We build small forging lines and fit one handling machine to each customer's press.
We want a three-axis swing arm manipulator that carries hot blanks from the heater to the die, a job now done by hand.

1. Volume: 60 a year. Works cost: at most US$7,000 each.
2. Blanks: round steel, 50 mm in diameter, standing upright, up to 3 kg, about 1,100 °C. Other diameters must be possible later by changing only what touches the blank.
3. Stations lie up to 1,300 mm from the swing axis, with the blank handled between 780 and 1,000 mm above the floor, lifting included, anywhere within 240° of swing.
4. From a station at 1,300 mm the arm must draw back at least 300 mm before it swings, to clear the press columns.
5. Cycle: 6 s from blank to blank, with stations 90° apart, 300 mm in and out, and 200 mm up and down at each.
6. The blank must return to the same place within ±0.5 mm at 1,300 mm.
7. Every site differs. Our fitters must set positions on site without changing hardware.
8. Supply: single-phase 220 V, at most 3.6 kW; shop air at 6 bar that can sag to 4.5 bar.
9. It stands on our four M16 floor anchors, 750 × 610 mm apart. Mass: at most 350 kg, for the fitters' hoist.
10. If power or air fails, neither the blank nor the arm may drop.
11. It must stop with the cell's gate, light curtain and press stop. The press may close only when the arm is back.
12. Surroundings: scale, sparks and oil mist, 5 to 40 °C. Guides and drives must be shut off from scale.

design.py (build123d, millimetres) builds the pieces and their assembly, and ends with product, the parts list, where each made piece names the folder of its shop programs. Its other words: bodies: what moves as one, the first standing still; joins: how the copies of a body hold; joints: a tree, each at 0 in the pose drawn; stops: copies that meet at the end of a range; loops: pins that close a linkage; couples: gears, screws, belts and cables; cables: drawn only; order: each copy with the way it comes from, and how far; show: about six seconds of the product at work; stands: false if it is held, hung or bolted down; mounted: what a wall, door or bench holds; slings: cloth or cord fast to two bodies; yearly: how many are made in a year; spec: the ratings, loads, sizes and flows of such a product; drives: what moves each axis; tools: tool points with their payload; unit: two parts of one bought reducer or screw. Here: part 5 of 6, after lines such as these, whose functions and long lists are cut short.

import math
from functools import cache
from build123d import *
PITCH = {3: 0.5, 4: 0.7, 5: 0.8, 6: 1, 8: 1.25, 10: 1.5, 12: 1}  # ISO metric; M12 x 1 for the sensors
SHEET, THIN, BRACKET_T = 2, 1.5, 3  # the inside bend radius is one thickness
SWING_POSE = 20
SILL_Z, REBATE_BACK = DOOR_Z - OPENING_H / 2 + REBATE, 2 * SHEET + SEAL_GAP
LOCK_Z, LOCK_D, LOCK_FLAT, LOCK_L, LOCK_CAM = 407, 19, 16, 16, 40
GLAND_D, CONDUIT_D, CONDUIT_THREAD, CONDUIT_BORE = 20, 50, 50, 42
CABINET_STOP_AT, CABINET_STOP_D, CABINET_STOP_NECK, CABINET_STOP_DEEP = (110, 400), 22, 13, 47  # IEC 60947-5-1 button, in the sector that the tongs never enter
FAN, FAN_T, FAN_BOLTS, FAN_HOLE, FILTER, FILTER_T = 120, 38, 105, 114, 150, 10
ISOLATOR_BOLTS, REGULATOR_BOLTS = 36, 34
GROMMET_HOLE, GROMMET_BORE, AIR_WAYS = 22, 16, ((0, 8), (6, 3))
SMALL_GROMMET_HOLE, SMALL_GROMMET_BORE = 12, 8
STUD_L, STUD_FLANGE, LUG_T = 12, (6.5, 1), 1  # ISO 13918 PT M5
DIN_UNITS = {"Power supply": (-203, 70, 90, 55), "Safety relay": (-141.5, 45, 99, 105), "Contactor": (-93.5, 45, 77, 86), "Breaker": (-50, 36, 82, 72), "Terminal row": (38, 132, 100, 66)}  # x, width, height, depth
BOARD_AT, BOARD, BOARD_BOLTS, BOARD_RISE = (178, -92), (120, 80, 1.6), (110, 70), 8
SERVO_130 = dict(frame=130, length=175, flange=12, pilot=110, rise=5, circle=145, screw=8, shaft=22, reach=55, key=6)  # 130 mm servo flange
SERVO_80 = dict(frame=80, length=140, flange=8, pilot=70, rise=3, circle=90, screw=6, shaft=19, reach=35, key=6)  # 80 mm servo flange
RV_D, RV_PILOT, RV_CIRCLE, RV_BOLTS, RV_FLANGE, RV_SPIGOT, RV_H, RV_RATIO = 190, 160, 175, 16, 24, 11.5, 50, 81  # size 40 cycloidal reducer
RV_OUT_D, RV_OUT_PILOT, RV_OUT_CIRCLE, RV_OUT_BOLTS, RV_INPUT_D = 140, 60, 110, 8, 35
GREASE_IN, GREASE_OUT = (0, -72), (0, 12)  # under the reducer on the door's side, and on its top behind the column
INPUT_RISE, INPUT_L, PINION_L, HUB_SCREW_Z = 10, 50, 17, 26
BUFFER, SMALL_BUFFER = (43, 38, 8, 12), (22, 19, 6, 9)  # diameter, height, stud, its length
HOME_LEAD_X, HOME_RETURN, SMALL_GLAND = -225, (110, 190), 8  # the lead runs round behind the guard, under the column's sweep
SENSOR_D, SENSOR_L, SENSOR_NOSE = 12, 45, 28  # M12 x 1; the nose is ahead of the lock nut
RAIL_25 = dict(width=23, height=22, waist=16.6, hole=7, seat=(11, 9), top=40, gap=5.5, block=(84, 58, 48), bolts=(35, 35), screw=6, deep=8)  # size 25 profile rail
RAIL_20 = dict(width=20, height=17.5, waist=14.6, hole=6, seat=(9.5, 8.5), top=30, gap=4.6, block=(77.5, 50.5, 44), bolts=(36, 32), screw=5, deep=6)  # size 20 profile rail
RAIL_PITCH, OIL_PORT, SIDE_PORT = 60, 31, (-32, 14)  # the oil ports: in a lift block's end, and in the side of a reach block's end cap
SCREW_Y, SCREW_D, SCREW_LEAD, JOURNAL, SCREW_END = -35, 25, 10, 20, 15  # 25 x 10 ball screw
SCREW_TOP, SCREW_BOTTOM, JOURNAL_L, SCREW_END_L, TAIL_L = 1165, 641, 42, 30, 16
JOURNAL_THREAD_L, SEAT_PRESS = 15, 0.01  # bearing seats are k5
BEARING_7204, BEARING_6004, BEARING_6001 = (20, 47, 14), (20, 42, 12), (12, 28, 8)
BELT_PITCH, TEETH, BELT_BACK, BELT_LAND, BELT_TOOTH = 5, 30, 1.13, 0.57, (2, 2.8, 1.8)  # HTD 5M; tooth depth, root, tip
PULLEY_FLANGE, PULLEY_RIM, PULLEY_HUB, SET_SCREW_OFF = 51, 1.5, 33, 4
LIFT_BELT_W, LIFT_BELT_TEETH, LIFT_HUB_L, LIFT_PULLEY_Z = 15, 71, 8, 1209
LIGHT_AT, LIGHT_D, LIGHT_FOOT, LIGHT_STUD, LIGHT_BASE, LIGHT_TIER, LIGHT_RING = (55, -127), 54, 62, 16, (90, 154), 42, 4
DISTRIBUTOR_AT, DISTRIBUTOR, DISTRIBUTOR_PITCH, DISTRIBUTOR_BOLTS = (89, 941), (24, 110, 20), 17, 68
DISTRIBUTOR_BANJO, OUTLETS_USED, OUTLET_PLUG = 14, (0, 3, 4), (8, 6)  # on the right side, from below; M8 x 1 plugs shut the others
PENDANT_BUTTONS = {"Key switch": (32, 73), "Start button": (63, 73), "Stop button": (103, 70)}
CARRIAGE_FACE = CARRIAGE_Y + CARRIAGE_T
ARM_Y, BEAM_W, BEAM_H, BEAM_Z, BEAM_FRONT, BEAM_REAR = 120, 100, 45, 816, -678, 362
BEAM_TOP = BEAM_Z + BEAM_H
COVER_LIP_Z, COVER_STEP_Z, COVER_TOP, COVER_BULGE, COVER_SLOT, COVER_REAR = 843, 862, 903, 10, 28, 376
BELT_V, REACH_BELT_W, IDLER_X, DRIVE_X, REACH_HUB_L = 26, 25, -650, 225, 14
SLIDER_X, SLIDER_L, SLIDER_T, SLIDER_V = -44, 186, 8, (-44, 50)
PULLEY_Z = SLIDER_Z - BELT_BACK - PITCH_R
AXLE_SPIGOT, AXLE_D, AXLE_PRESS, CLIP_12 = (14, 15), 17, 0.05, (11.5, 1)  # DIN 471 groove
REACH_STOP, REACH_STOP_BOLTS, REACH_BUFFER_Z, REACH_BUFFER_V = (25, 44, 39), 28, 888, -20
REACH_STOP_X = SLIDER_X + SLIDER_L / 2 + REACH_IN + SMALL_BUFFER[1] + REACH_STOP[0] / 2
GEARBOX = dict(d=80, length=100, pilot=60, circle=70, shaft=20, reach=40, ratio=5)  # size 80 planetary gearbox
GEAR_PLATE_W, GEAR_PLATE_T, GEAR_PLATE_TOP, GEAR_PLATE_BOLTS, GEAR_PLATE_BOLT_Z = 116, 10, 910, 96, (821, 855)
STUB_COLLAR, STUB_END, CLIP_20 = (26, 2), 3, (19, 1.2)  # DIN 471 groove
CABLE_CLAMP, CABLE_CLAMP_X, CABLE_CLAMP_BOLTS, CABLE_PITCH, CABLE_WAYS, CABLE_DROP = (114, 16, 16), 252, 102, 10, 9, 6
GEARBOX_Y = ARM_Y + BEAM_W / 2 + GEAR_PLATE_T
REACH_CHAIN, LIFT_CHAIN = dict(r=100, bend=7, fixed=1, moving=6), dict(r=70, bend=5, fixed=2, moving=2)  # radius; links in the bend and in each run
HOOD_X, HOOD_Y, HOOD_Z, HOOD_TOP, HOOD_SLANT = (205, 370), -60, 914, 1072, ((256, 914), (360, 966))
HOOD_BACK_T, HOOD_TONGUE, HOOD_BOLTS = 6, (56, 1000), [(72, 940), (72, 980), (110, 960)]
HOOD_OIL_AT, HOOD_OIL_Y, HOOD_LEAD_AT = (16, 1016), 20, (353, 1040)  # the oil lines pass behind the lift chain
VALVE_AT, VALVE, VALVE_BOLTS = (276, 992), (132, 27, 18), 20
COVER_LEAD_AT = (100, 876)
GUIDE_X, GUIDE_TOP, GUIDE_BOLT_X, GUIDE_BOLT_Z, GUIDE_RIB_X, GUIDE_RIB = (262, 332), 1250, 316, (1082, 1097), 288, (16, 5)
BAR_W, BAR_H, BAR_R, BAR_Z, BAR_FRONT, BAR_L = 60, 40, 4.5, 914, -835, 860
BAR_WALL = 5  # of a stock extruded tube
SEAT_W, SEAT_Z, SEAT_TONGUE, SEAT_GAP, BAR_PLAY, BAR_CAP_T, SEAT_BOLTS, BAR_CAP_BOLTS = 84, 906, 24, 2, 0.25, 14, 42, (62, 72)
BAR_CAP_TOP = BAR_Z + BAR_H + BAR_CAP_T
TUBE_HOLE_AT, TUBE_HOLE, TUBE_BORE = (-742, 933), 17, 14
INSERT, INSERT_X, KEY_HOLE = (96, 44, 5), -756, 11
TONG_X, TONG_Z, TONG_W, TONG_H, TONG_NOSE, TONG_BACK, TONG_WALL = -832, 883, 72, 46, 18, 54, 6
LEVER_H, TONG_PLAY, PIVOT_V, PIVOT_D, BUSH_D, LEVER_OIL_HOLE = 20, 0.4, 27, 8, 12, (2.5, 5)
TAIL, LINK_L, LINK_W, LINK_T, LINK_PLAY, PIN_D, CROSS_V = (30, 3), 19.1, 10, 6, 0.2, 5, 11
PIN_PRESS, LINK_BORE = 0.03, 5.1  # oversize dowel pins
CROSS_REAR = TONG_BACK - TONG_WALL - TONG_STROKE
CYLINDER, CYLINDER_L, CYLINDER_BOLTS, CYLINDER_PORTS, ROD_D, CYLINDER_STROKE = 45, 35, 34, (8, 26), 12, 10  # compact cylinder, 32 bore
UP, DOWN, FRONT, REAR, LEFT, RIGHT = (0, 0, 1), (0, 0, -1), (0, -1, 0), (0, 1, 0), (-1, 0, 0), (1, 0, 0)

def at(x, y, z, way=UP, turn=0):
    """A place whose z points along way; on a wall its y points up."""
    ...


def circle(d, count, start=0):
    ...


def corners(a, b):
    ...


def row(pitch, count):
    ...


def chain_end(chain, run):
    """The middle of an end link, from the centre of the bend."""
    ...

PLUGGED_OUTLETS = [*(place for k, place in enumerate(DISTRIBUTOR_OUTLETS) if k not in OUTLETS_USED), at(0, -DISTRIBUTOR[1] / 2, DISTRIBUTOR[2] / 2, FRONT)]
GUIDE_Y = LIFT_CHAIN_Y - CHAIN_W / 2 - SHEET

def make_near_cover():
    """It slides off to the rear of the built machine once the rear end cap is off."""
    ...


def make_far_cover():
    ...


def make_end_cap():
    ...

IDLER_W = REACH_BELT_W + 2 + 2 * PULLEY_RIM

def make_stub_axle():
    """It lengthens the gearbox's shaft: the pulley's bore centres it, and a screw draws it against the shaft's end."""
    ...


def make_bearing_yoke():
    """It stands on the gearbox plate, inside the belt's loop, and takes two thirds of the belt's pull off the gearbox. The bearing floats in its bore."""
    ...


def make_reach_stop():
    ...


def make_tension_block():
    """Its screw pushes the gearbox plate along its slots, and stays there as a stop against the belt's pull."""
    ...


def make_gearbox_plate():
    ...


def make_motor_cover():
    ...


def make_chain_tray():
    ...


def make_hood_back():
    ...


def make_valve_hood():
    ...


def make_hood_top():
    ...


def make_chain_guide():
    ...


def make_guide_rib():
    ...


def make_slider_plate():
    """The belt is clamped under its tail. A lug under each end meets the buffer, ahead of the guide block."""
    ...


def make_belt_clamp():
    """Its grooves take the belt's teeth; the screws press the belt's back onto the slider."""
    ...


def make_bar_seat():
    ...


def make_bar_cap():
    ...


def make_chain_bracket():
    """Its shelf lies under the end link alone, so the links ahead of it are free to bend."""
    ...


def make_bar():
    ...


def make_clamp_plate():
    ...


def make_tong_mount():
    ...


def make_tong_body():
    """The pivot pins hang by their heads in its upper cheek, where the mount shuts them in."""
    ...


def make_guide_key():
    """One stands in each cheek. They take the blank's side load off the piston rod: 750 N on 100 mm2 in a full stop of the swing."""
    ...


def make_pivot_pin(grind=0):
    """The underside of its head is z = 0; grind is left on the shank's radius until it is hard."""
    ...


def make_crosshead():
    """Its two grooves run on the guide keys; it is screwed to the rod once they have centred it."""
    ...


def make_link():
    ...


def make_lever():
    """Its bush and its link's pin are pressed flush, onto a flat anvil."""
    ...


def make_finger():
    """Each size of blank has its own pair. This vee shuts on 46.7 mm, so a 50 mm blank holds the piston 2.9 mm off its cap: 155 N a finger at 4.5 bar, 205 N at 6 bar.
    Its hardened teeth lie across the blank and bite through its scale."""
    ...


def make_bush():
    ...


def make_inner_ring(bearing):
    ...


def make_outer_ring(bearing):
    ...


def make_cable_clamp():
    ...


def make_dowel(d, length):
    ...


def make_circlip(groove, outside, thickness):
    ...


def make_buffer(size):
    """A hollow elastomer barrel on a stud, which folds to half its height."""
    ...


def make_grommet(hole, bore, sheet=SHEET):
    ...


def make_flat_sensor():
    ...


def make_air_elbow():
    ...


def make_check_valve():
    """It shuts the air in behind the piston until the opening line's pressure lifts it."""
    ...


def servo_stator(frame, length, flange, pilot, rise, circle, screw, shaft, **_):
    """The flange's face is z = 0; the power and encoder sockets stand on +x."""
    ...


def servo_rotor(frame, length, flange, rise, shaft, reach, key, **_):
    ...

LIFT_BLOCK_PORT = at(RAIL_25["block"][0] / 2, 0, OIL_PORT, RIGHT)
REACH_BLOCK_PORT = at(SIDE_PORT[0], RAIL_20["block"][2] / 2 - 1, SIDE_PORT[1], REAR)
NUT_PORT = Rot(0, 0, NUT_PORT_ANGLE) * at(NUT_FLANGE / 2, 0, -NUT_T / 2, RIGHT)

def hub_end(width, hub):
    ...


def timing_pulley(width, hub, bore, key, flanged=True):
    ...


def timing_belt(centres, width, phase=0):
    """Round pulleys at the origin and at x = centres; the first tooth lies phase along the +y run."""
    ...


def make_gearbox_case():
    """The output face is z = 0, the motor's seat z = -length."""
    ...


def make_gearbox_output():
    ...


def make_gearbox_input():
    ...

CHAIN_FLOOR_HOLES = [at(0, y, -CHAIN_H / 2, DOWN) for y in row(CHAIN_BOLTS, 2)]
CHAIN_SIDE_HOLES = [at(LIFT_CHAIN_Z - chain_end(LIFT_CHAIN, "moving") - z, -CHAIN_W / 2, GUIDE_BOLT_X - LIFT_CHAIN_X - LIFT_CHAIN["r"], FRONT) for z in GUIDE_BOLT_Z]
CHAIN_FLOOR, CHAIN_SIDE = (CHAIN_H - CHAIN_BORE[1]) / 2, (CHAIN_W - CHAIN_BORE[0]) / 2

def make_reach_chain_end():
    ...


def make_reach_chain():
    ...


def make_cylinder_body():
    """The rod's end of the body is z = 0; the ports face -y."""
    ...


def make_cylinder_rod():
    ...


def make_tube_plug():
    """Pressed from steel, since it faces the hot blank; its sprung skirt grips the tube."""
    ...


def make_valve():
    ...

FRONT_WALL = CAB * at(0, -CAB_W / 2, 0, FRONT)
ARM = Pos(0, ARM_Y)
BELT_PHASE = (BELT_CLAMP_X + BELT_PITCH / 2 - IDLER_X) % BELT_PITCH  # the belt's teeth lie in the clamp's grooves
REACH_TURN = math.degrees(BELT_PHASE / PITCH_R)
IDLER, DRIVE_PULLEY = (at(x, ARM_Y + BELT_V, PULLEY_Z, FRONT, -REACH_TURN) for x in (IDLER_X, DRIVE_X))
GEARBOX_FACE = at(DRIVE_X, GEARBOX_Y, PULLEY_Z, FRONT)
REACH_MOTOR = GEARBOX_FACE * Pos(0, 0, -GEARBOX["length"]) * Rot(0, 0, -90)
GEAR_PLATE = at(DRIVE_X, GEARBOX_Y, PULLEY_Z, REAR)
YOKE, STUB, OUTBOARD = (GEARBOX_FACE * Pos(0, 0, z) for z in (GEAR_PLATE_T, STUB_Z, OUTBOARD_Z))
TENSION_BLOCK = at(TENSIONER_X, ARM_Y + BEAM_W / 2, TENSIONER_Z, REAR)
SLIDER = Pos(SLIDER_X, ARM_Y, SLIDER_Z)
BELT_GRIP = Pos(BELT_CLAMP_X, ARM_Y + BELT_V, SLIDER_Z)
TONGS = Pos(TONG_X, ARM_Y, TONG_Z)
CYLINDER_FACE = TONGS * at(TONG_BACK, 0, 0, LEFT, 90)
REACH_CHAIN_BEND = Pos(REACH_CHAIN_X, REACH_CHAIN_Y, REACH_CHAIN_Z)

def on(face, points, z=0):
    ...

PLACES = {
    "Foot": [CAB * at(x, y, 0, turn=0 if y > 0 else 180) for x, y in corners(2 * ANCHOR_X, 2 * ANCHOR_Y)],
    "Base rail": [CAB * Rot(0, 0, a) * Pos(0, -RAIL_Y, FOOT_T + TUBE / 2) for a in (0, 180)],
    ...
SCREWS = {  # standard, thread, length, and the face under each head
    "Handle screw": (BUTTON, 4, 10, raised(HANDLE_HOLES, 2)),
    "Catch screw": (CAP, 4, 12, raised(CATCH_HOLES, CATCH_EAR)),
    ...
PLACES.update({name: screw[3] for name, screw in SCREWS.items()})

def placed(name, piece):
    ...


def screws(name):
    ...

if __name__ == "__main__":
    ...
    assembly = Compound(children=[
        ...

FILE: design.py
        *placed("Idler bearing inner", make_inner_ring(BEARING_6001)),  # Idler bearing inner
        *placed("Idler bearing outer", make_outer_ring(BEARING_6001)),  # Idler bearing outer
        at(IDLER_X, ARM_Y + BELT_V + IDLER_W / 2, PULLEY_Z, REAR) * make_circlip(CLIP_12[0], 16, CLIP_12[1]),  # Idler circlip-1
        Pos(REACH_STOP_X, ARM_Y + REACH_BUFFER_V, BEAM_TOP) * make_reach_stop(),  # Reach stop-1
        *placed("Reach buffer", make_buffer(SMALL_BUFFER)),  # Reach buffer
        *placed("Reach sensor", make_flat_sensor()),  # Reach sensor
        GEAR_PLATE * make_gearbox_plate(),  # Gearbox plate-1
        TENSION_BLOCK * make_tension_block(),  # Tension block-1
        Pos(CABLE_CLAMP_X, ARM_Y, BEAM_Z) * make_cable_clamp(),  # Cable clamp-1
        GEARBOX_FACE * make_gearbox_case(),  # Gearbox case-1
        GEARBOX_FACE * Rot(0, 0, -REACH_TURN) * make_gearbox_output(),  # Gearbox output-1
        REACH_MOTOR * make_gearbox_input(),  # Gearbox input-1
        REACH_MOTOR * servo_stator(**SERVO_80),  # Reach motor-1
        REACH_MOTOR * servo_rotor(**SERVO_80),  # Reach rotor-1
        DRIVE_PULLEY * timing_pulley(REACH_BELT_W, REACH_HUB_L, GEARBOX["shaft"], 6),  # Drive pulley-1
        STUB * make_stub_axle(),  # Stub axle-1
        OUTBOARD * make_inner_ring(BEARING_6004),  # Outboard bearing inner-1
        OUTBOARD * make_outer_ring(BEARING_6004),  # Outboard bearing outer-1
        OUTBOARD * Pos(0, 0, BEARING_6004[2]) * make_circlip(CLIP_20[0], 25, CLIP_20[1]),  # Stub circlip-1
        YOKE * make_bearing_yoke(),  # Bearing yoke-1
        *placed("Yoke dowel", make_dowel(5, 16)),  # Yoke dowel
        at(IDLER_X, ARM_Y + BELT_V, PULLEY_Z, FRONT) * timing_belt(DRIVE_X - IDLER_X, REACH_BELT_W, BELT_PHASE),  # Reach belt-1
        Pos(0, ARM_Y, BEAM_Z) * make_near_cover(),  # Near cover-1
        Pos(0, ARM_Y, BEAM_Z) * make_far_cover(),  # Far cover-1
        ARM * at(COVER_LEAD_AT[0], BEAM_W / 2 + COVER_BULGE, COVER_LEAD_AT[1], REAR) * make_grommet(SMALL_GROMMET_HOLE, SMALL_GROMMET_BORE, THIN),  # Lead grommet-1
        *placed("End cap", make_end_cap()),  # End cap
        Pos(DRIVE_X, GEARBOX_Y - GEAR_PLATE_T, BEAM_Z) * make_motor_cover(),  # Motor cover-1

        Pos(0, ARM_Y + BEAM_W / 2, BEAM_Z) * make_chain_tray(),  # Chain tray-1
        REACH_CHAIN_BEND * make_reach_chain(),  # Reach chain-1
        REACH_CHAIN_BEND * Pos(chain_end(REACH_CHAIN, "moving"), 0, REACH_CHAIN["r"]) * make_reach_chain_end(),  # Reach chain end-1
        at(HOOD_X[0], CARRIAGE_FACE, HOOD_Z, FRONT) * make_hood_back(),  # Hood back-1
        at(HOOD_LEAD_AT[0], CARRIAGE_FACE, HOOD_LEAD_AT[1], FRONT) * make_grommet(GROMMET_HOLE, GROMMET_BORE, HOOD_BACK_T),  # Hood grommet-1
        Pos(HOOD_X[0], CARRIAGE_FACE, HOOD_Z) * make_valve_hood(),  # Valve hood-1
        Pos(HOOD_X[0], CARRIAGE_FACE, HOOD_TOP) * make_hood_top(),  # Hood top-1
        Pos(GUIDE_X[1], GUIDE_Y, HOOD_TOP) * make_chain_guide(),  # Chain guide-1
        at(GUIDE_RIB_X, GUIDE_Y, HOOD_TOP, LEFT) * make_guide_rib(),  # Guide rib-1
        at(VALVE_AT[0], CARRIAGE_FACE, VALVE_AT[1], FRONT) * make_valve(),  # Valve-1
        SLIDER * make_slider_plate(),  # Slider plate-1
        BELT_GRIP * Pos(0, 0, -BELT_BACK - BELT_LAND) * make_belt_clamp(),  # Belt clamp-1
        *placed("Seat dowel", make_dowel(5, 16)),  # Seat dowel
        Pos(SLIDER_X, ARM_Y, SEAT_Z) * make_bar_seat(),  # Bar seat-1
        Pos(SLIDER_X, ARM_Y, BAR_CAP_TOP) * make_bar_cap(),  # Bar cap-1
        Pos(0, ARM_Y, BAR_CAP_TOP) * make_chain_bracket(),  # Chain bracket-1
        Pos(BAR_FRONT, ARM_Y, BAR_Z + BAR_H / 2) * make_bar(),  # Bar-1
        at(BAR_FRONT, ARM_Y, BAR_Z + BAR_H / 2, LEFT) * make_tube_plug(),  # Bar plug-1
        at(TUBE_HOLE_AT[0], ARM_Y - BAR_W / 2, TUBE_HOLE_AT[1], FRONT) * make_grommet(TUBE_HOLE, TUBE_BORE, BAR_WALL),  # Bar grommet-1
        Pos(INSERT_X, ARM_Y, BAR_Z + BAR_WALL) * make_clamp_plate(),  # Clamp plate-1
        Pos(TONG_X, ARM_Y, BAR_Z) * make_tong_mount(),  # Tong mount-1
        *placed("Mount dowel", make_dowel(5, 12)),  # Mount dowel
        TONGS * make_tong_body(),  # Tong body-1
        CYLINDER_FACE * make_cylinder_body(),  # Cylinder-1
        CYLINDER_FACE * make_cylinder_rod(),  # Piston rod-1
        *placed("Air elbow", make_air_elbow()),  # Air elbow
        *placed("Check valve", make_check_valve()),  # Check valve
        TONGS * Pos(CROSS_REAR) * make_crosshead(),  # Crosshead-1
        *placed("Link", make_link()),  # Link
        *placed("Link pin", make_dowel(PIN_D + PIN_PRESS, LEVER_H)),  # Link pin
        *placed("Lever", make_lever()),  # Lever
        *placed("Bush", make_bush()),  # Bush
        *placed("Pivot pin", make_pivot_pin()),  # Pivot pin
        *placed("Guide key", make_guide_key()),  # Guide key
        *placed("Finger", make_finger()),  # Finger
        *screws("Handle screw"),  # Handle screw
        *screws("Catch screw"),  # Catch screw
        *screws("Plate screw"),  # Plate screw
        *screws("Unit screw"),  # Unit screw
        *screws("DIN screw"),  # DIN screw
        *screws("Board screw"),  # Board screw
        *screws("Earth screw"),  # Earth screw
        *screws("Fan screw"),  # Fan screw
        *screws("Outlet screw"),  # Outlet screw
        *screws("Isolator screw"),  # Isolator screw
        *screws("Regulator screw"),  # Regulator screw
        *screws("Deck screw"),  # Deck screw
        *screws("Adapter screw"),  # Adapter screw
        *screws("Swing motor screw"),  # Swing motor screw
        *screws("Input gear screw"),  # Input gear screw
        *screws("Grease plug"),  # Grease plug
        *screws("Reducer screw"),  # Reducer screw
        *screws("Swing stop screw"),  # Swing stop screw
        *screws("Bracket screw"),  # Bracket screw
        *screws("Guard screw"),  # Guard screw
        *screws("Guard lid screw"),  # Guard lid screw
        *screws("Table screw"),  # Table screw
        *screws("Dog screw"),  # Dog screw
        *screws("Column screw"),  # Column screw
        *screws("Lift stop screw"),  # Lift stop screw
        *screws("Lift rail screw"),  # Lift rail screw
        *screws("Steady screw"),  # Steady screw
        *screws("Housing screw"),  # Housing screw
        *screws("Lift motor screw"),  # Lift motor screw
        *screws("Motor plate screw"),  # Motor plate screw
        *screws("Pulley set screw"),  # Pulley set screw
        *screws("Drain plug"),  # Drain plug
        *screws("Edge screw"),  # Edge screw
        *screws("Flange screw"),  # Flange screw
        *screws("Bellows screw"),  # Bellows screw
        *screws("Lid screw"),  # Lid screw
        *screws("Cover screw"),  # Cover screw
        *screws("Pump screw"),  # Pump screw
        *screws("Distributor screw"),  # Distributor screw
        *screws("Hanger screw"),  # Hanger screw
        *screws("Junction screw"),  # Junction screw
        *screws("Lift chain screw"),  # Lift chain screw
        *screws("Nut screw"),  # Nut screw
        *screws("Lift block screw"),  # Lift block screw
        *screws("Nut block screw"),  # Nut block screw
        *screws("Oil junction screw"),  # Oil junction screw
        *screws("Saddle screw"),  # Saddle screw
        *screws("Beam screw"),  # Beam screw
        *screws("Reach rail screw"),  # Reach rail screw
        *screws("Idler screw"),  # Idler screw
        *screws("Reach stop screw"),  # Reach stop screw
        *screws("Sensor screw"),  # Sensor screw
        *screws("Gearbox screw"),  # Gearbox screw
        *screws("Stub screw"),  # Stub screw
        *screws("Yoke screw"),  # Yoke screw
        *screws("Reach motor screw"),  # Reach motor screw
        *screws("Hub set screw"),  # Hub set screw
        *screws("Gearbox plate screw"),  # Gearbox plate screw
        *screws("Tension block screw"),  # Tension block screw
        *screws("Jack screw"),  # Jack screw
        *screws("Cable clamp screw"),  # Cable clamp screw
        *screws("Motor cover screw"),  # Motor cover screw
        *screws("Beam cover screw"),  # Beam cover screw
        *screws("End cap screw"),  # End cap screw
        *screws("Tray screw"),  # Tray screw
        *screws("Hood screw"),  # Hood screw
        *screws("Valve screw"),  # Valve screw
        *screws("Guide screw"),  # Guide screw
        *screws("Reach chain screw"),  # Reach chain screw
        *screws("Reach block screw"),  # Reach block screw
        *screws("Belt clamp screw"),  # Belt clamp screw
        *screws("Seat screw"),  # Seat screw
        *screws("Bar cap screw"),  # Bar cap screw
        *screws("Chain bracket screw"),  # Chain bracket screw
        *screws("Mount screw"),  # Mount screw
        *screws("Tong body screw"),  # Tong body screw
        *screws("Pivot set screw"),  # Pivot set screw
        *screws("Key screw"),  # Key screw
        *screws("Cylinder screw"),  # Cylinder screw
        *screws("Crosshead screw"),  # Crosshead screw
        *screws("Finger screw"),  # Finger screw
    ])


# ================================================================ the product
def every(*names):
    """The copies of these pieces; a name with its number stands for that copy alone."""
    return [copy for name in names for copy in ([name] if name[-1].isdigit() else (f"{name}-{k + 1}" for k in range(len(PLACES.get(name, [0])))))]


def some(name, *numbers):
    return [f"{name}-{k}" for k in numbers]


def made(material, finish, *names):
    return {name: {"folder": name.lower().replace(" ", "_"), "material": material, "finish": finish} for name in names}


def bought(what, material, finish, grams, threads=()):
    return {"bought": what, "material": material, "finish": finish, "grams": grams, **({"threads": list(threads)} if threads else {})}


def thread(d, place, depth, male=False, pitch=None):
    """A thread that runs down from a place."""
    return {"male": male, "d": d, "pitch": pitch or PITCH[d], "from": list(place.position), "to": list((place * Pos(0, 0, -depth)).position)}


def threads(d, places, depth):
    return [thread(d, place, depth) for place in places]


def pulley_thread(width, bore):
    return [thread(5, at(0, PULLEY_HUB / 2, -hub_end(width, SET_SCREW_OFF), REAR), (PULLEY_HUB - bore) / 2)]


def block_threads(rail):
    return threads(rail["screw"], on(Pos(), corners(*rail["bolts"]), rail["top"]), rail["deep"])


def joined(how, one, *others):
    return [[every(one)[0], other, how] for other in every(*others)]


def paired(how, these, those):
    return [[a, b, how] for a, b in zip(every(these), every(those))]


STEEL, SHEET_STEEL, ALUMINIUM = "mild steel S235", "steel DC01", "aluminium 6061-T6"
BLUE, ORANGE, YELLOW_ZINC = "#0d3f7e paint", "#c8600f paint", "yellow zinc"
BLACK, GREY, IVORY = "black plastic", "grey plastic", "#d8d4c4 plastic"
SWING_MOTOR = "AC servo motor 130 flange, 220 V 1.5 kW, 4.8 N m, 3000 rpm, multi-turn absolute encoder"
LIFT_SERVO = "AC servo motor 80 flange, 220 V 750 W, 2.4 N m, 3000 rpm, 24 V spring brake 3.2 N m, multi-turn absolute encoder"
REACH_SERVO = "AC servo motor 80 flange, 220 V 750 W, 2.4 N m, 3000 rpm, multi-turn absolute encoder"
REDUCER = "cycloidal reducer size 40, 81:1, 412 N m, with angular contact main bearings and input gear"
PLANETARY = "planetary gearbox size 80, 5:1, 50 N m"
BALL_SCREW = "ball screw and nut with wipers 25 x 10, thread 524 long, 29 kN"
THRUST_BEARING = "angular contact ball bearing 7204 B 2RS, sealed on both sides, greased for life, ground for pairing"
GUIDE_25, GUIDE_20 = "profile rail and carriage 25, standard, with steel scrapers, 540 long, 26.5 kN", "profile rail and carriage 20, standard, with steel scrapers, 690 long, 17.8 kN"
AIR_CYLINDER = "compact air cylinder 32 x 10, inside thread M6, seals and two position switches for 150 C, 483 N at 6 bar"
OIL_PUMP, STACK_LIGHT = "timed oil pump 24 V 20 W with tank, gauge and level switch", "LED stack light 24 V 3 W, three tiers, folding foot"
LIFT_CARRIER, REACH_CARRIER = "cable chain 25 x 38, R70, nine links, ends with brass inserts and tie combs", "cable chain 25 x 38, R100, fourteen links, ends with brass inserts and tie combs"
TEACH_PENDANT, CAM_LOCK, ISOLATOR = "teach pendant 24 V 8 W, 7 inch touch screen, with emergency stop, three-position enabling switch and 5 m lead", "cam lock 19 x 16, cranked cam 40", "main isolator switch 32 A, two poles"
EMERGENCY_STOP = "latching mushroom stop button for a 22 mm hole, two positive-opening NC contacts"
BRIGHT_SCREWS = ("Deck screw", "Guard screw", "Cover screw", "Beam cover screw", "End cap screw", "Pump screw")

PIECES = {
    **made(STEEL, BLUE, "Foot", "Base rail", "Base end rail", "Post", "Top rail", "Top end rail", "Cross rail", "Strap"),
    **made(SHEET_STEEL, BLUE, "Floor pan", "Front panel", "Rear panel", "End panel", "Service panel", "Door rebate", "Door", "Door lip"),
    **made("FR4", "green", "Relay board"),
    **made(STEEL, YELLOW_ZINC, "Top plate"),
    **made("steel C45", "blackened steel", "Swing adapter", "Bearing housing", "Bearing cap", "Steady housing"),
    **made("alloy steel 42CrMo4", "blackened steel", "Idler axle"),
    **made(STEEL, "zinc steel", "Electrical plate", "Swing dog", "Swing stop", "Stop block", "Sensor bracket", "Motor plate", "Tension block", "Slider plate", "Belt clamp", "Clamp plate", "Tong mount"),
    **made(STEEL, ORANGE, "Guard flange", "Nose flange", "Turntable", "Column foot", "Column web", "Column side", "Chain side", "Column head", "Rail rib", "Cover post", "Hood back", "Guide rib", "Chain bracket"),
    **made(SHEET_STEEL, ORANGE, "Guard drum", "Guard nose", "Guard lid", "Column lid", "Front cover", "Left cheek", "Right cheek", "Near cover", "Far cover", "End cap",
           "Motor cover", "Chain tray", "Valve hood", "Hood top", "Chain guide"),
    **made(SHEET_STEEL, "black paint", "Pendant hanger"),
    **made(ALUMINIUM, "aluminium", "Nut block", "Carriage plate", "Saddle", "Idler block", "Reach stop", "Gearbox plate", "Tong body"),
    **made(ALUMINIUM, ORANGE, "Bar seat", "Bar cap"),
    **made("aluminium 6063-T6", "aluminium", "Beam", "Bar"),
    **made("alloy steel 42CrMo4", "nickel", "Crosshead", "Lever"),
    **made("stainless steel 420", "#b09648 stainless steel", "Finger"),  # bare; the blanks' heat turns it straw
    **made("phosphor bronze", "bronze", "Link", "Guide key"),
    **made("alloy steel 42CrMo4", "ground steel", "Pivot pin"),
    **made("alloy steel 42CrMo4", "blackened steel", "Stub axle"),
    **made(ALUMINIUM, "aluminium", "Bearing yoke"),
    **made(STEEL, ORANGE, "Drip rim"),
    **made(SHEET_STEEL, ORANGE, "Bellows guide"),
    **made(STEEL, BLUE, "Rebate spacer"),
    **{name: {"bought": f"{standard} M{d}x{length}", **({"finish": "zinc steel"} if name in BRIGHT_SCREWS else {})} for name, (standard, d, length, _) in SCREWS.items()},
    "Deck washer": {"bought": "ISO7089 M8"},
    "Pump nut": {"bought": "ISO7040 M5"},
    "Earth nut": {"bought": "ISO7040 M5"},
    "Sheet nut": {"bought": "ISO10511 M4"},
    "Column dowel": {"bought": "ISO2338 8x28"},
    "Saddle dowel": {"bought": "ISO2338 6x20"},
    "Beam dowel": {"bought": "ISO2338 6x20"},
    "Dog dowel": {"bought": "ISO2338 8x16"},
    "Idler dowel": {"bought": "ISO2338 8x16"},
    "Seat dowel": {"bought": "ISO2338 5x16"},
    "Yoke dowel": {"bought": "ISO2338 5x16"},
    "Mount dowel": {"bought": "ISO2338 5x12"},
    "Link pin": bought("hardened oversize dowel pin 5.03 x 20", "hardened steel", "ground steel", 3),
    "Bush": bought("porous bush with graphite 8 x 12 x 20", "sintered bronze", "bronze", 8),
    "Handle": bought("recessed folding handle 126 x 78", "steel", "#e2d9c0 nickel", 180),
    "Lock barrel": bought(CAM_LOCK, "zinc die-cast", "chrome", 40, [thread(LOCK_D, Pos(), LOCK_L, True, 1)]),
    "Lock nut": bought(CAM_LOCK, "steel", "zinc steel", 3, [thread(LOCK_D, Pos(0, 0, 3), 3, pitch=1)]),
    "Lock cam": bought(CAM_LOCK, "steel", "zinc steel", 14),
    "Door seal": bought("self-adhesive door seal 9 x 5.5, soft EPDM foam, 1.8 m", "foam", "black rubber", 14),
    "Door catch": bought("magnet catch 46 x 13 x 24, 40 N, with steel poles", "ferrite magnet", "white plastic", 20),
    "Small drive": bought("servo drive 220 V 750 W, 5.5 A rated, 17 A peak, with braking resistor, quick stop input, dynamic brake and safe torque off", "aluminium and plastic", BLACK, 1100),
    "Swing drive": bought("servo drive 220 V 1.5 kW, 11.6 A rated, 28 A peak, with quick stop input, dynamic brake and safe torque off", "aluminium and plastic", BLACK, 1900),
    "Braking resistor": bought("braking resistor 50 ohm 200 W", "aluminium", "aluminium", 350),
    "Controller": bought("three-axis motion controller 24 V 10 W, 24 inputs, 16 outputs", "steel", "dark grey paint", 600),
    "Mains filter": bought("mains filter 250 V 20 A", "steel", "nickel", 400),
    "DIN rail": bought("top-hat rail EN 60715 35 x 7.5, 360 long", "steel", "zinc steel", 125),
    "Power supply": bought("rail power supply 220 V to 24 V 100 W", "plastic", GREY, 270),
    "Safety relay": bought("two-channel safety relay 24 V 4 W, stop, guard and enabling inputs, instant contacts and contacts delayed 0.5 s", "plastic", "yellow plastic", 330),
    "Contactor": bought("contactor 25 A, coil 24 V 5 W", "plastic", GREY, 480),
    "Breaker": bought("circuit breaker C20, two poles", "plastic", "white plastic", 220),
    "Terminal row": bought("22 three-level rail terminal blocks 2.5 mm2, 20 A, with earth terminals and end clamps", "plastic", GREY, 480),
    "Standoff": bought("hexagon standoff M3 x 8, male and female", "brass", "brass", 2, [thread(3, Pos(), 5, True), thread(3, Pos(0, 0, BOARD_RISE), 6)]),
    "Fan": bought("fan 120 x 38, 24 V 6 W", "plastic", BLACK, 260, threads(4, on(Pos(), corners(FAN_BOLTS, FAN_BOLTS)), 12)),
    "Fan filter": bought("fan filter grille 150 x 150 with mat and gasket", "ABS", GREY, 120),
    "Isolator": bought(ISOLATOR, "plastic", BLACK, 150, threads(4, on(Pos(), circle(ISOLATOR_BOLTS, 2)), 10)),
    "Isolator knob": bought(ISOLATOR, "plastic", "red plastic", 40),
    "Cabinet stop button": bought(EMERGENCY_STOP, "PA6", "red plastic", 28, [thread(CABINET_STOP_D, Pos(), CABINET_STOP_NECK, True, 1.5)]),
    "Cabinet stop nut": bought(EMERGENCY_STOP, "PA6", GREY, 4, [thread(CABINET_STOP_D, Pos(0, 0, 6), 6, pitch=1.5)]),
    "Cabinet stop contacts": bought(EMERGENCY_STOP, "PA6", GREY, 28),
    "Air regulator": bought("air filter regulator G1/4, 10 bar, with gauge, bracket and pressure switch set to 4.5 bar", "aluminium", "grey paint", 300),
    "Gland": bought("cable gland M20 x 1.5", "PA6", BLACK, 10, [thread(GLAND_D, Pos(), 10, True, 1.5)]),
    "Gland nut": bought("gland lock nut M20 x 1.5", "PA6", BLACK, 2, [thread(GLAND_D, Pos(0, 0, 5), 5, pitch=1.5)]),
    "Conduit gland": bought("corrugated conduit gland M50 x 1.5", "PA6", BLACK, 50, [thread(CONDUIT_THREAD, Pos(), 12, True, 1.5)]),
    "Conduit nut": bought("gland lock nut M50 x 1.5", "PA6", BLACK, 10, [thread(CONDUIT_THREAD, Pos(0, 0, 7), 7, pitch=1.5)]),
    "Grommet": bought("rubber grommet 22 x 16", "rubber", "black rubber", 2),
    "Air grommet": bought("rubber membrane grommet 22", "rubber", "black rubber", 2),
    "Chain grommet": bought("rubber grommet 44 x 36", "rubber", "black rubber", 5),
    "Lead grommet": bought("rubber grommet 12 x 8", "rubber", "black rubber", 1),
    "Guard grommet": bought("rubber grommet 12 x 8, 2 mm groove", "rubber", "black rubber", 0.5),
    "Hood grommet": bought("rubber grommet 22 x 16, 6 mm groove", "rubber", "black rubber", 3),
    "Bar grommet": bought("silicone grommet 17 x 14", "silicone", "grey rubber", 1),
    "Tube tie": bought("cable tie 3.6 x 140", "PA6", BLACK, 0.5),
    "Lead tie": bought("cable tie 3.6 x 100", "PA6", BLACK, 0.3),
    "Small gland": bought("cable gland M8", "brass", "nickel", 9, [thread(SMALL_GLAND, Pos(), 8, True)]),
    "Cable clamp": bought("split cable clamp, nine ways 3 to 8 mm, with rubber inserts", "PA6", BLACK, 25),
    "Earth stud": bought("weld stud M5 x 12, ISO 13918 PT, steel 4.8, copper plated", STEEL, "copper plated steel", 1.6, [thread(5, Pos(0, 0, STUD_L), STUD_L - 2, True)]),
    "Sealing ring": bought("flat sealing ring DIN 7603 6 x 10 x 1, copper", "copper", "copper", 0.4),
    "Grease nipple": bought("grease nipple DIN 71412 C, M6, 90 degrees", "steel", "zinc steel", 7, [thread(6, Pos(), 5.5, True)]),
    "Earth lug": bought("earth ring terminal M5", "copper", "tin", 0.5),
    "Shaft seal": bought("shaft seal 35 x 52 x 7", "rubber NBR", "black rubber", 14),
    "Reducer O-ring": bought("O-ring 155 x 3", "rubber NBR", "black rubber", 4),
    "Swing motor": bought(SWING_MOTOR, "aluminium and steel", "black paint", 5800),
    "Swing rotor": bought(SWING_MOTOR, "steel", "bright steel", 1900, [thread(6, Pos(0, 0, SERVO_130["reach"]), 16)]),
    "Input gear": bought(REDUCER, "case-hardened steel", "bright steel", 290),
    "Reducer case": bought(REDUCER, "steel", "blackened steel", 3200),
    "Reducer output": bought(REDUCER, "steel", "bright steel", 6100, [*threads(10, on(Pos(), circle(RV_OUT_CIRCLE, RV_OUT_BOLTS, 22.5), RV_H), 20), thread(6, Pos(*GREASE_OUT, RV_H + 8), 10)]),
    "Buffer": bought("elastomer profile buffer 43 x 38, stud M8, stroke 18, 165 J on an overrun", "TPE", "black rubber", 50, [thread(BUFFER[2], Pos(), BUFFER[3], True)]),
    "Reach buffer": bought("elastomer profile buffer 22 x 19, stud M6, stroke 10, 21 J on an overrun", "TPE", "black rubber", 9, [thread(SMALL_BUFFER[2], Pos(), SMALL_BUFFER[3], True)]),
    "Sensor": bought("inductive proximity sensor M12, 24 V, 4 mm on all metals, with lock nut", "brass", "nickel", 25, [thread(SENSOR_D, Pos(), SENSOR_NOSE, True)]),
    "Reach sensor": bought("inductive proximity sensor, flat, 24 V, 4 mm", "plastic", "yellow plastic", 20),
    "Lift rail": bought(GUIDE_25, "bearing steel", "ground steel", 1730),
    "Lift block": bought(GUIDE_25, "bearing steel", "ground steel", 510, [*block_threads(RAIL_25), thread(6, LIFT_BLOCK_PORT, 7)]),
    "Reach rail": bought(GUIDE_20, "bearing steel", "ground steel", 1520),
    "Reach block": bought(GUIDE_20, "bearing steel", "ground steel", 300, [*block_threads(RAIL_20), thread(6, REACH_BLOCK_PORT, 7)]),
    "Ball screw": bought(BALL_SCREW, "bearing steel", "bright steel", 2100, [thread(JOURNAL, Pos(0, 0, JOURNAL_L), JOURNAL_THREAD_L, True, 1)]),
    "Ball nut": bought(BALL_SCREW, "bearing steel", "grey steel", 570, [thread(6, NUT_PORT, 8)]),
    "Bearing nut": bought("self-locking bearing nut M20 x 1", "steel", "blackened steel", 42, [thread(JOURNAL, Pos(0, 0, 12), 12, pitch=1)]),
    "Thrust bearing inner": bought(THRUST_BEARING, "bearing steel", "ground steel", 35),
    "Thrust bearing outer": bought(THRUST_BEARING, "bearing steel", "ground steel", 75),
    "Steady bearing inner": {"bought": "BEARING 6004"},
    "Steady bearing outer": {"bought": "BEARING 6004"},
    "Outboard bearing inner": {"bought": "BEARING 6004"},
    "Outboard bearing outer": {"bought": "BEARING 6004"},
    "Idler bearing inner": {"bought": "BEARING 6001"},
    "Idler bearing outer": {"bought": "BEARING 6001"},
    "Screw circlip": bought("external circlip DIN 471 20", "spring steel", "blackened steel", 1.3),
    "Stub circlip": bought("external circlip DIN 471 20", "spring steel", "blackened steel", 1.3),
    "Idler circlip": bought("external circlip DIN 471 12", "spring steel", "blackened steel", 0.5),
    "Screw pulley": bought("timing pulley HTD 5M, 30 teeth, 15 mm belt, bore 15, keyway", "aluminium", "aluminium", 90, pulley_thread(LIFT_BELT_W, SCREW_END)),
    "Motor pulley": bought("timing pulley HTD 5M, 30 teeth, 15 mm belt, no flanges, bore 19, keyway", "aluminium", "aluminium", 80, pulley_thread(LIFT_BELT_W, SERVO_80["shaft"])),
    "Drive pulley": bought("timing pulley HTD 5M, 30 teeth, 25 mm belt, bore 20, keyway", "aluminium", "aluminium", 125, pulley_thread(REACH_BELT_W, GEARBOX["shaft"])),
    "Idler": bought("idler pulley HTD 5M, 30 teeth, 25 mm belt, two 28 mm seats", "aluminium", "aluminium", 90),
    "Lift belt": {**bought("timing belt round-tooth 5 mm, 15 wide, endless, 355 long", "rubber", "black rubber", 20), "flexible": True},
    "Reach belt": {**bought("timing belt round-tooth 5 mm, 25 wide, steel cord, 1900 long, its ends butted in the clamp", "rubber", "black rubber", 240), "flexible": True},
    "Lift motor": bought(LIFT_SERVO, "aluminium and steel", "black paint", 2700),
    "Lift rotor": bought(LIFT_SERVO, "steel", "bright steel", 800),
    "Reach motor": bought(REACH_SERVO, "aluminium and steel", "black paint", 2000),
    "Reach rotor": bought(REACH_SERVO, "steel", "bright steel", 700),
    "Gearbox case": bought(PLANETARY, "steel and aluminium", "aluminium", 1400, [*threads(6, on(Pos(), circle(GEARBOX["circle"], 4, 45)), 12),
                                                                                *threads(6, on(at(0, 0, -GEARBOX["length"], DOWN), circle(SERVO_80["circle"], 4, 45)), 15)]),
    "Gearbox output": bought(PLANETARY, "steel", "bright steel", 520, [thread(6, Pos(0, 0, GEARBOX["reach"]), 16)]),
    "Gearbox input": bought(PLANETARY, "steel", "bright steel", 180, [thread(6, at(0, 20, HUB_SCREW_Z, REAR), 20 - SERVO_80["shaft"] / 2)]),
    "Oil pump": bought(OIL_PUMP, "plastic and steel", BLACK, 1900),
    "Pump panel": bought(OIL_PUMP, "plastic", "#5a4c4c plastic", 10),
    "Pump tank": bought(OIL_PUMP, "PC", "clear", 130),
    "Distributor": bought("metering oil distributor, six pairs of outlets", "brass", "#e0a010 brass", 400,
                          [*threads(4, [at(0, y, 0, DOWN) for y in row(DISTRIBUTOR_BOLTS, 2)], 10), *(thread(OUTLET_PLUG[0], p, OUTLET_PLUG[1], pitch=1) for p in PLUGGED_OUTLETS)]),
    "Outlet plug": bought("hexagon blanking plug M8 x 1", "steel", "nickel", 6, [thread(OUTLET_PLUG[0], Pos(), OUTLET_PLUG[1] - 1, True, 1)]),
    "Oil fitting": bought("oil fitting M6 for 4 mm tube", "brass", "brass", 4, [thread(6, Pos(), 5, True)]),
    "Oil elbow": bought("metering oil banjo M6 for 4 mm tube", "brass", "brass", 6, [thread(6, Pos(), 5, True)]),
    "Oil tee": bought("metering oil banjo M6 with two mouths for 4 mm tube", "brass", "brass", 7, [thread(6, Pos(), 5, True)]),
    "Oil junction": bought("oil junction, one inlet and four outlets for 4 mm tube", "aluminium", "aluminium", 90),
    "Light base": bought(STACK_LIGHT, "ABS", IVORY, 160, [thread(LIGHT_STUD, Pos(), 12, True, 1.5)]),
    "Light nut": bought("lock nut M16 x 1.5", "steel", "zinc steel", 6, [thread(LIGHT_STUD, Pos(0, 0, 5), 5, pitch=1.5)]),
    "Green lens": bought(STACK_LIGHT, "PC", "#109a30 plastic", 20),
    "Amber lens": bought(STACK_LIGHT, "PC", "#ee8008 plastic", 20),
    "Red lens": bought(STACK_LIGHT, "PC", "#c01028 plastic", 20),
    "Light ring": bought(STACK_LIGHT, "ABS", "white plastic", 15),
    "Light cap": bought(STACK_LIGHT, "ABS", GREY, 6),
    "Pendant": bought(TEACH_PENDANT, "ABS", "#1e2226 plastic", 1100),
    "Pendant screen": bought(TEACH_PENDANT, "glass", "#36424e plastic", 40),
    "Left keypad": bought(TEACH_PENDANT, "plastic", "#b8b8b4 plastic", 8),
    "Right keypad": bought(TEACH_PENDANT, "plastic", "#b8b8b4 plastic", 8),
    "Hand wheel": bought(TEACH_PENDANT, "plastic", BLACK, 5),
    "Key switch": bought(TEACH_PENDANT, "zinc die-cast", "chrome", 10),
    "Start button": bought(TEACH_PENDANT, "plastic", "#109050 plastic", 3),
    "Stop button": bought(TEACH_PENDANT, "plastic", "#e0204a plastic", 10),
    "Bellows": bought("flat way-cover bellows 270 x 20, twelve folds of coated glass cloth against sparks, 30 to 380 long, with steel end flanges", "cloth", "black cloth", 300),
    "Lift chain": bought(LIFT_CARRIER, "PA6", BLACK, 310),
    "Lift chain end": bought(LIFT_CARRIER, "PA6", BLACK, 40, threads(5, CHAIN_SIDE_HOLES, CHAIN_SIDE)),
    "Reach chain": bought(REACH_CARRIER, "PA6", BLACK, 480, threads(5, [Pos(chain_end(REACH_CHAIN, "fixed"), 0, -REACH_CHAIN["r"]) * p for p in CHAIN_FLOOR_HOLES], CHAIN_FLOOR)),
    "Reach chain end": bought(REACH_CARRIER, "PA6", BLACK, 40, threads(5, CHAIN_FLOOR_HOLES, CHAIN_FLOOR)),
    "Junction box": bought("passive sensor distribution box, one M23 and six M12 sockets, with plugs, 24 V 4 A", "PA6", "yellow plastic", 260),
    "Valve": bought("solenoid valve 5/2, G1/8, two coils 24 V 3 W, with push-in fittings", "aluminium", "aluminium", 190, threads(4, [at(x, 0, 0, DOWN) for x in row(VALVE_BOLTS, 2)], 9)),
    "Cylinder": bought(AIR_CYLINDER, "aluminium", "aluminium", 130, threads(5, [at(0, -CYLINDER / 2, -z, FRONT) for z in CYLINDER_PORTS], 5)),
    "Piston rod": bought(AIR_CYLINDER, "steel", "chrome", 45, [thread(6, Pos(0, 0, TONG_BACK - CROSS_REAR), 13)]),
    "Air elbow": bought("all-metal push-in elbow M5 for 6 mm tube, with 3 mm branch and FKM seals", "aluminium", "#1c2c6c aluminium", 6, [thread(5, Pos(), 4, True)]),
    "Check valve": bought("pilot-operated check valve, all-metal banjo M5 for 6 mm tube, with FKM seals", "brass", "nickel", 18, [thread(5, Pos(), 4, True)]),
    "Bar plug": bought("pressed steel tube plug 60 x 40 with sprung skirt", "steel", "blackened steel", 30),
}

BODIES = {
    "base": every("Top plate"),  # the door lifts off its lip when the lock is turned; both are drawn shut
    "swing rotor": every("Swing rotor", "Input gear", "Input gear screw", "Sealing ring-2"),
    "column": every("Reducer output", "Grease plug", "Sealing ring-1", "Turntable", "Table screw", "Swing dog", "Dog dowel", "Dog screw", "Column dowel", "Column screw", "Column foot", "Column web", "Column side", "Chain side", "Column head",
                    "Rail rib", "Cover post", "Lift rail", "Lift rail screw", "Stop block", "Buffer-3", "Buffer-4", "Lift stop screw", "Sensor-2", "Sensor-3", "Steady housing",
                    "Steady bearing outer", "Steady screw", "Bearing housing", "Thrust bearing outer", "Bearing cap", "Housing screw", "Motor plate", "Motor plate screw", "Lift motor",
                    "Lift motor screw", "Lift belt", "Column lid", "Lid screw", "Front cover", "Left cheek", "Right cheek", "Cover screw", "Chain grommet",
                    "Grommet-1", "Conduit gland-2", "Conduit nut-2", "Oil pump", "Pump panel", "Pump tank", "Pump screw", "Pump nut", "Distributor", "Distributor screw", "Light base",
                    "Green lens", "Amber lens", "Red lens", "Light ring", "Light cap", "Light nut", "Junction box-1", *some("Junction screw", 1, 2), "Pendant hanger", "Hanger screw", "Pendant", "Pendant screen", "Left keypad", "Right keypad",
                    "Hand wheel", *PENDANT_BUTTONS, "Lift chain", "Lift chain screw", *some("Sheet nut", 11, 12), "Earth stud-4", "Earth lug-4", "Earth nut-4",
                    "Outlet plug", "Tube tie", "Lead tie", "Drip rim", "Drain plug", "Sealing ring-3", "Bellows guide", "Edge screw", "Bellows", "Flange screw", *some("Sheet nut", 21, 22, 23)),
    "lift screw": every("Ball screw", "Steady bearing inner", "Screw circlip", "Thrust bearing inner", "Bearing nut", "Screw pulley", "Pulley set screw-1"),
    "lift rotor": every("Lift rotor", "Motor pulley", "Pulley set screw-2"),
    "carriage": every("Carriage plate", "Lift block", "Lift block screw", "Ball nut", "Nut block", "Nut screw", "Nut block screw", "Oil fitting", "Saddle", "Saddle dowel",
                      "Saddle screw", "Beam", "Beam dowel", "Beam screw", "Reach rail", "Reach rail screw", "Idler block", "Idler dowel", "Idler screw", "Idler axle", "Idler bearing inner", "Idler circlip",
                      "Reach stop", "Reach stop screw", "Reach buffer", "Reach sensor", "Sensor screw", "Gearbox plate", "Gearbox plate screw", "Gearbox case", "Gearbox screw", "Reach motor",
                      "Reach motor screw", "Reach belt", "Near cover", "Far cover", "Beam cover screw", "End cap", "End cap screw", "Motor cover", "Motor cover screw", "Chain tray",
                      "Tray screw", "Reach chain", *some("Reach chain screw", 1, 2), "Hood back", "Valve hood", "Hood top", "Chain guide", "Guide rib", "Hood screw", "Guide screw",
                      "Grommet-2", "Lead grommet", "Valve", "Valve screw", "Junction box-2", *some("Junction screw", 3, 4), "Lift chain end", "Tension block", "Tension block screw", "Jack screw",
                      "Cable clamp", "Cable clamp screw", "Earth lug-5", "Earth screw", "Hood grommet", "Oil junction", "Oil junction screw", *some("Oil elbow", 1, 2, 3, 4),
                      "Bearing yoke", "Yoke dowel", "Yoke screw", "Outboard bearing outer", "Bellows screw"),
    "idler": every("Idler", "Idler bearing outer"),
    "reach pulley": every("Drive pulley", "Gearbox output", "Pulley set screw-3", "Stub axle", "Stub screw", "Outboard bearing inner", "Stub circlip"),
    "reach rotor": every("Reach rotor", "Gearbox input", "Hub set screw"),
    "bar": every("Bar", "Reach block", "Slider plate", "Reach block screw", "Belt clamp", "Belt clamp screw", "Bar seat", "Seat dowel", "Seat screw", "Bar cap", "Bar cap screw", "Chain bracket",
                 "Chain bracket screw", "Reach chain end", *some("Reach chain screw", 3, 4), "Bar plug", "Bar grommet", "Clamp plate", "Tong mount", "Mount screw", "Mount dowel", "Tong body", "Tong body screw", "Pivot pin",
                 "Pivot set screw", "Guide key", "Key screw", "Cylinder", "Cylinder screw", "Air elbow", "Check valve", "Oil elbow-5", "Oil tee"),
    "piston": every("Piston rod", "Crosshead", "Crosshead screw", "Link pin-3", "Link pin-4"),
    **{f"{side} finger": [*(f"{name}-{k}" for name in ("Lever", "Finger", "Bush", "Link pin")), *some("Finger screw", 2 * k - 1, 2 * k)] for k, side in ((1, "near"), (2, "far"))},
    "near link": ["Link-1"],
    "far link": ["Link-2"],
}

JOINS = [  # welds are MIG seams; screws in the moving links are set with thread locker
    *[[f"Foot-{k}", f"Base rail-{2 - k % 2}", "weld"] for k in range(1, 5)],
    *[[f"Post-{k}", f"{level} rail-{2 - k % 2}", "weld"] for k in range(1, 5) for level in ("Base", "Top")],
    *[join for level in ("Base", "Top") for k in (1, 2) for join in joined("weld", f"{level} rail-{k}", f"{level} end rail")],
    *joined("weld", "Top rail-1", "Cross rail"),
    *joined("weld", "Top rail-2", "Cross rail", "Strap"),
    *joined("weld", "Base rail-1", "Floor pan", "Front panel"),
    *joined("weld", "Base rail-2", "Floor pan", "Rear panel", "Strap"),
    *joined("weld", "Base end rail-1", "Service panel"),
    *joined("weld", "Base end rail-2", "End panel"),
    *joined("weld", "Front panel", "Rebate spacer", "End panel", "Service panel"),
    *joined("weld", "Rebate spacer", "Door rebate"),
    *joined("glue", "Door rebate", "Door seal"),
    *joined("weld", "Rear panel", "End panel", "Service panel"),
    *joined("weld", "Door", "Door lip"),
    *[[catch, "Door-1", "magnet"] for catch in every("Door catch")],
    *joined("snap", "DIN rail", *DIN_UNITS),
    *[[f"{name}-1", f"Earth stud-{k}", "weld"] for k, name in enumerate(("Electrical plate", "Floor pan", "Door", "Column web"), 1)],  # by the stud gun
    *paired("weld", "Guard flange", "Guard drum"),
    *joined("weld", "Guard nose", "Nose flange"),
    *joined("press", "Swing adapter", "Shaft seal"),
    *joined("weld", "Column web", "Column foot", "Column side", "Chain side", "Column head", "Rail rib", "Cover post"),
    *joined("weld", "Column foot", "Column side", "Chain side"),
    *joined("weld", "Column head", "Column side", "Chain side"),
    *joined("weld", "Drip rim", "Column foot", "Column side", "Chain side"),
    *joined("weld", "Chain side", "Right cheek"),
    *joined("weld", "Front cover", "Left cheek"),

    *joined("press", "Ball screw", "Steady bearing inner", "Thrust bearing inner"),
    *joined("snap", "Ball screw", "Screw circlip"),  # opened with pliers and let into its groove
    *joined("rests", "Pendant", "Pendant hanger"),
    *joined("press", "Idler axle", "Idler block"),
    *joined("snap", "Idler axle", "Idler circlip"),  # opened with pliers and let into its groove
    *joined("press", "Idler", "Idler bearing outer"),
    *joined("press", "Stub axle", "Outboard bearing inner"),
    *joined("snap", "Stub axle", "Stub circlip"),  # opened with pliers and let into its groove
    *joined("weld", "Valve hood", "Hood back", "Hood top"),
    *joined("weld", "Chain guide", "Hood top", "Guide rib"),
    *joined("press", "Bar", "Bar plug"),
    *paired("press", "Lever", "Bush"),
    *paired("press", "Lever", "Link pin"),
    *joined("press", "Crosshead", "Link pin-3", "Link pin-4"),
    # The m6 dowels are a drive fit in their H7 holes, and the piece over them shuts them in; both are drawn at one size
    *joined("press", "Turntable", "Column dowel", "Dog dowel"),
    *joined("press", "Carriage plate", "Saddle dowel"),
    *paired("press", "Saddle", "Beam dowel"),
    *joined("press", "Beam", "Idler dowel"),
    *joined("press", "Gearbox plate", "Yoke dowel"),
    *joined("press", "Slider plate", "Seat dowel"),
    *joined("press", "Tong mount", "Mount dowel"),
]


def joint(name, kind, carrier, place, axis, limits=None, moves=None):
    return {"name": name, "type": kind, "on": carrier, "moves": moves or name, "at": list(place.position), "axis": list(axis), **({"range": limits} if limits else {})}


def step(way, travel, *names):
    """Copies that come in together along one way; a name that begins with @ is a group."""
    return {"put": [c for name in names for c in ([name] if name[0] == "@" else every(name))], "from": list(way), "travel": travel}


def each(way, travel, *names):
    return [step(way, travel, name) for name in names]


def led_in(way, travel, aside, *names):
    """Copies that are first brought to the mouth of their place from one side."""
    return {"put": step(way, travel, *names)["put"], "path": [[travel * v for v in way], *map(list, aside)]}


def drive_in(*names, by=()):
    """Screws and threaded fittings, each along its own axis; by is their way there, from the inside out."""
    ways = {}
    for copy in every(*names):
        name, _, number = copy.rpartition("-")
        ways.setdefault((name, tuple(round(v, 4) for v in Plane(PLACES[name][int(number) - 1]).z_dir)), []).append(copy)
    travels = {name: SCREWS[name][2] + 4 if name in SCREWS else 32 for name, _ in ways}
    return [led_in(way, travels[name], by, *copies) if by else step(way, travels[name], *copies) for (name, way), copies in ways.items()]


def group(name, *steps):
    return {"group": name, "steps": list(steps)}


def start(*names):
    return {"put": every(*names)}


def cab(way):
    return tuple(round(v, 4) for v in Vector(way).rotate(Axis.Z, SWING_POSE))


DOOR_TILT = 8
ORDER = [
    start("Base rail"),
    step(UP, 60, "Base end rail"),
    step(DOWN, 30, "Foot"),
    group("floor", start("Floor pan"), step(UP, 20, "Earth stud-2")),
    *each(UP, 60, "@floor", "Post", "Strap"),
    group("top frame", start("Top rail"), *each(UP, 60, "Top end rail", "Cross rail")),
    step(UP, 60, "@top frame"),
    step(cab(LEFT), 60, "End panel"),
    step(cab(RIGHT), 60, "Service panel"),
    step(cab(REAR), 60, "Rear panel"),
    group("front wall", start("Front panel"), *each(cab(REAR), 40, "Rebate spacer", "Door rebate")),
    step(cab(FRONT), 60, "@front wall"),
    step(cab(LEFT), 70, "Fan", "Isolator"),
    step(cab(REAR), 30, "Fan filter-2"),
    step(cab(RIGHT), 50, "Fan filter-1", "Isolator knob", "Cabinet stop button", "Air regulator", "Air grommet"),
    *each(cab(LEFT), 40, "Cabinet stop nut", "Cabinet stop contacts"),
    *drive_in("Fan screw", "Outlet screw", "Isolator screw", "Regulator screw", *some("Sheet nut", 9, 10, 17, 18, 19, 20), "Gland", "Conduit gland-1", "Gland nut", "Earth lug-2", "Earth nut-2"),
    led_in(cab(LEFT), 80, [(0, 0, 300)], "Conduit nut-1"),
    group("electrics", start("Electrical plate"), step(cab(FRONT), 20, "Earth stud-1"),
          step(cab(FRONT), 40, "Small drive", "Swing drive", "Braking resistor", "Controller", "Mains filter", "DIN rail", "Standoff", "Earth lug-1"),
          *drive_in("Unit screw", "DIN screw", "Earth nut-1"),
          step(cab(FRONT), 30, "Relay board", *DIN_UNITS),
          *drive_in("Board screw")),
    step(cab(FRONT), 560, "@electrics"),
    *drive_in("Plate screw"),
    *each(cab(FRONT), 60, "Door seal", "Door catch"),
    *drive_in("Catch screw", by=[cab((0, -100, 0))]),
    led_in(UP, 8, [cab((0, 100, 0)), (0, 0, 200)], *some("Sheet nut", 13, 14, 15, 16)),
    group("door", start("Door"), step(cab(REAR), 30, "Door lip", "Earth stud-3"), step(cab(FRONT), 30, "Handle", "Lock barrel"),
          *drive_in("Handle screw", *some("Sheet nut", *range(1, 9)), "Earth lug-3", "Earth nut-3"), step(cab(REAR), 30, "Lock nut")),
    {**led_in(cab(Vector(UP).rotate(Axis.X, DOOR_TILT)), 30, [cab((0, -80, 0))], "@door"),
     "turn": {"at": list((FRONT_WALL * Pos(0, SILL_Z, -REBATE_BACK)).position), "axis": list(cab(RIGHT)), "angle": DOOR_TILT}},
    led_in(cab(REAR), 90, [(0, 0, 200)], "Lock cam"),  # the cam goes on with the lock, and is turned shut once the door is in
    group("deck", start("Top plate"),
          step(UP, 40, "Swing adapter"), *drive_in("Adapter screw", "Grease nipple"), step(UP, 30, "Shaft seal"),
          step(DOWN, 80, "Swing motor", "Swing rotor"), *drive_in("Swing motor screw"), step(UP, 60, "Input gear"), *drive_in("Sealing ring-2", "Input gear screw"),
          group("reducer", start("Reducer case", "Reducer output"), step(DOWN, 20, "Reducer O-ring"), *drive_in("Sealing ring-1", "Grease plug")),
          step(UP, 70, "@reducer"), *drive_in("Reducer screw"),
          step(UP, 30, "Swing stop", "Sensor bracket"), *drive_in("Swing stop screw", "Buffer-1", "Buffer-2", "Bracket screw", "Sensor-1")),
    step(UP, 220, "@deck"),
    step(UP, 20, "Deck washer", "Small gland"),
    *drive_in("Deck screw"),
    *[group(f"{side} guard", start(f"Guard flange-{k}"), step(UP, 30, f"Guard drum-{k}")) for k, side in ((1, "rear"), (2, "front"))],
    group("sensor box", start("Nose flange"), step(UP, 30, "Guard nose"), step(cab(REAR), 20, "Guard grommet")),
    *each(UP, 100, "@rear guard", "@front guard", "@sensor box", "Guard lid"),
    *drive_in("Guard screw", "Guard lid screw"),
    group("table", start("Turntable"), *each(DOWN, 30, "Dog dowel", "Swing dog"), *drive_in("Dog screw"), step(UP, 30, "Column dowel")),
    step(UP, 70, "@table"),
    *drive_in("Table screw"),
    group("column", start("Column web"), step(FRONT, 20, "Earth stud-4"), step(REAR, 70, "Rail rib"), step(DOWN, 30, "Column foot"), step(UP, 30, "Column head"), step(FRONT, 30, "Cover post"),
          step(LEFT, 30, "Column side"), *each(RIGHT, 30, "Chain side", "Right cheek"), step(REAR, 20, "Drip rim")),
    step(UP, 30, "@column"),
    *drive_in(*some("Column screw", 1, 4), by=[(0, -200, 0)]),
    *drive_in(*some("Column screw", 2, 3, 5, 6), by=[(0, 0, 10), (0, 200, 0)]),
    *drive_in("Sealing ring-3", "Drain plug"),
    step(FRONT, 120, "Junction box-1"),
    *drive_in(*some("Junction screw", 1, 2)),
    *each(FRONT, 120, "Earth lug-4", "Earth nut-4"),
    step(RIGHT, 40, "Chain grommet", "Grommet-1", "Conduit gland-2"),
    led_in(LEFT, 32, [(0, -150, 0)], "Conduit nut-2"),
    step(REAR, 100, "Stop block"),
    *drive_in("Lift stop screw", "Buffer-3", "Buffer-4", "Sensor-2", "Sensor-3"),
    group("left guide", start("Lift rail-1"), step(DOWN, 260, "Lift block-1"), step(UP, 260, "Lift block-2")),
    group("right guide", start("Lift rail-2"), step(DOWN, 260, "Lift block-3"), step(UP, 260, "Lift block-4")),
    step(REAR, 60, "@left guide", "@right guide"),
    *[{**screw, "aside": {f"Lift block-{k}": [0, 0, (-1) ** k * RAIL_PITCH] for k in range(1, 5)}} for screw in drive_in(*some("Lift rail screw", 4, 6, 13, 15))],
    *drive_in(*some("Lift rail screw", *(k for k in range(1, 19) if k not in (4, 6, 13, 15)))),
    # The bearings are pressed on at the bench, by their inner rings, with the screw's other end on the anvil
    group("screw", start("Ball screw", "Ball nut"), *drive_in("Oil fitting"), step(UP, 380, "Nut block"), *drive_in("Nut screw"),
          step(UP, 90, "Bearing housing"), *[step(UP, 90, f"Thrust bearing inner-{k}", f"Thrust bearing outer-{k}") for k in (1, 2)], step(UP, 60, "Bearing nut"),
          step(DOWN, 30, "Steady bearing inner", "Steady bearing outer"), step(DOWN, 15, "Screw circlip"), step(DOWN, 40, "Steady housing")),
    led_in(UP, 45, [(0, 100, 0)], "@screw"),  # it hangs in its housing, which passes over the head and is let down into the bore
    *drive_in("Steady screw", by=[(0, 0, 20), (0, 200, 0)]),
    step(UP, 60, "Bearing cap"),
    *drive_in("Housing screw"),
    step(UP, 40, "Screw pulley"),
    *drive_in("Pulley set screw-1", by=[(-20, 0, 0), (0, 0, 100)]),
    group("lift drive", start("Motor plate"), step(DOWN, 50, "Lift motor", "Lift rotor"), *drive_in("Lift motor screw"), step(UP, 40, "Motor pulley"), *drive_in("Pulley set screw-2")),
    step(FRONT, 100, "@lift drive"),
    {"put": every("Lift belt"), "in_place": "wound"},  # laid round the screw's pulley and slid down over the motor's, which has no flanges
    *drive_in("Motor plate screw"),
    step(REAR, 120, "Column lid"),
    *drive_in("Lid screw"),
    led_in(UP, 8, [(0, 100, 0)], *some("Oil elbow", 1, 2, 3, 4)),
    step(REAR, 60, "Carriage plate"),
    step(REAR, 30, "Oil junction"),
    *drive_in("Lift block screw", "Nut block screw", "Oil junction screw"),
    step(REAR, 40, "Bellows guide"),
    *drive_in("Edge screw"),
    step(REAR, 60, "Bellows"),  # the lower one is lifted by its three flange screws to reach the reducer's grease plug
    *drive_in("Flange screw", "Bellows screw", *some("Sheet nut", 21, 22, 23)),
    *each(REAR, 30, "Saddle dowel", "Saddle"),
    *drive_in("Saddle screw"),
    step(UP, 30, "Beam dowel"),
    group("tongs", start("Tong body"), step(DOWN, 30, "Guide key-1"), step(UP, 30, "Guide key-2"), *drive_in("Key screw"),
          step(RIGHT, 100, "Cylinder", "Piston rod"), *drive_in("Cylinder screw", "Air elbow", "Check valve"),
          group("linkage", start("Crosshead"), step(FRONT, 30, "Link-1"), step(REAR, 30, "Link-2"), step(UP, 30, "Link pin-3", "Link pin-4"),
                group("levers", start("Lever"), step(UP, 30, "Bush")), step(LEFT, 30, "@levers"), step(UP, 30, "Link pin-1", "Link pin-2")),
          step(LEFT, 80, "@linkage"), *drive_in("Crosshead screw"), step(UP, 50, "Pivot pin"), *drive_in("Pivot set screw"),
          group("mount", start("Tong mount"), step(UP, 20, "Mount dowel")), step(UP, 30, "@mount"), *drive_in("Tong body screw"),
          step(LEFT, 40, "Finger"), *drive_in("Finger screw")),
    group("bar", start("Bar"), step(LEFT, 150, "Clamp plate"), step(DOWN, 30, "@tongs"), step(UP, 60, "Mount screw"), step(LEFT, 30, "Bar plug"), step(FRONT, 20, "Bar grommet")),
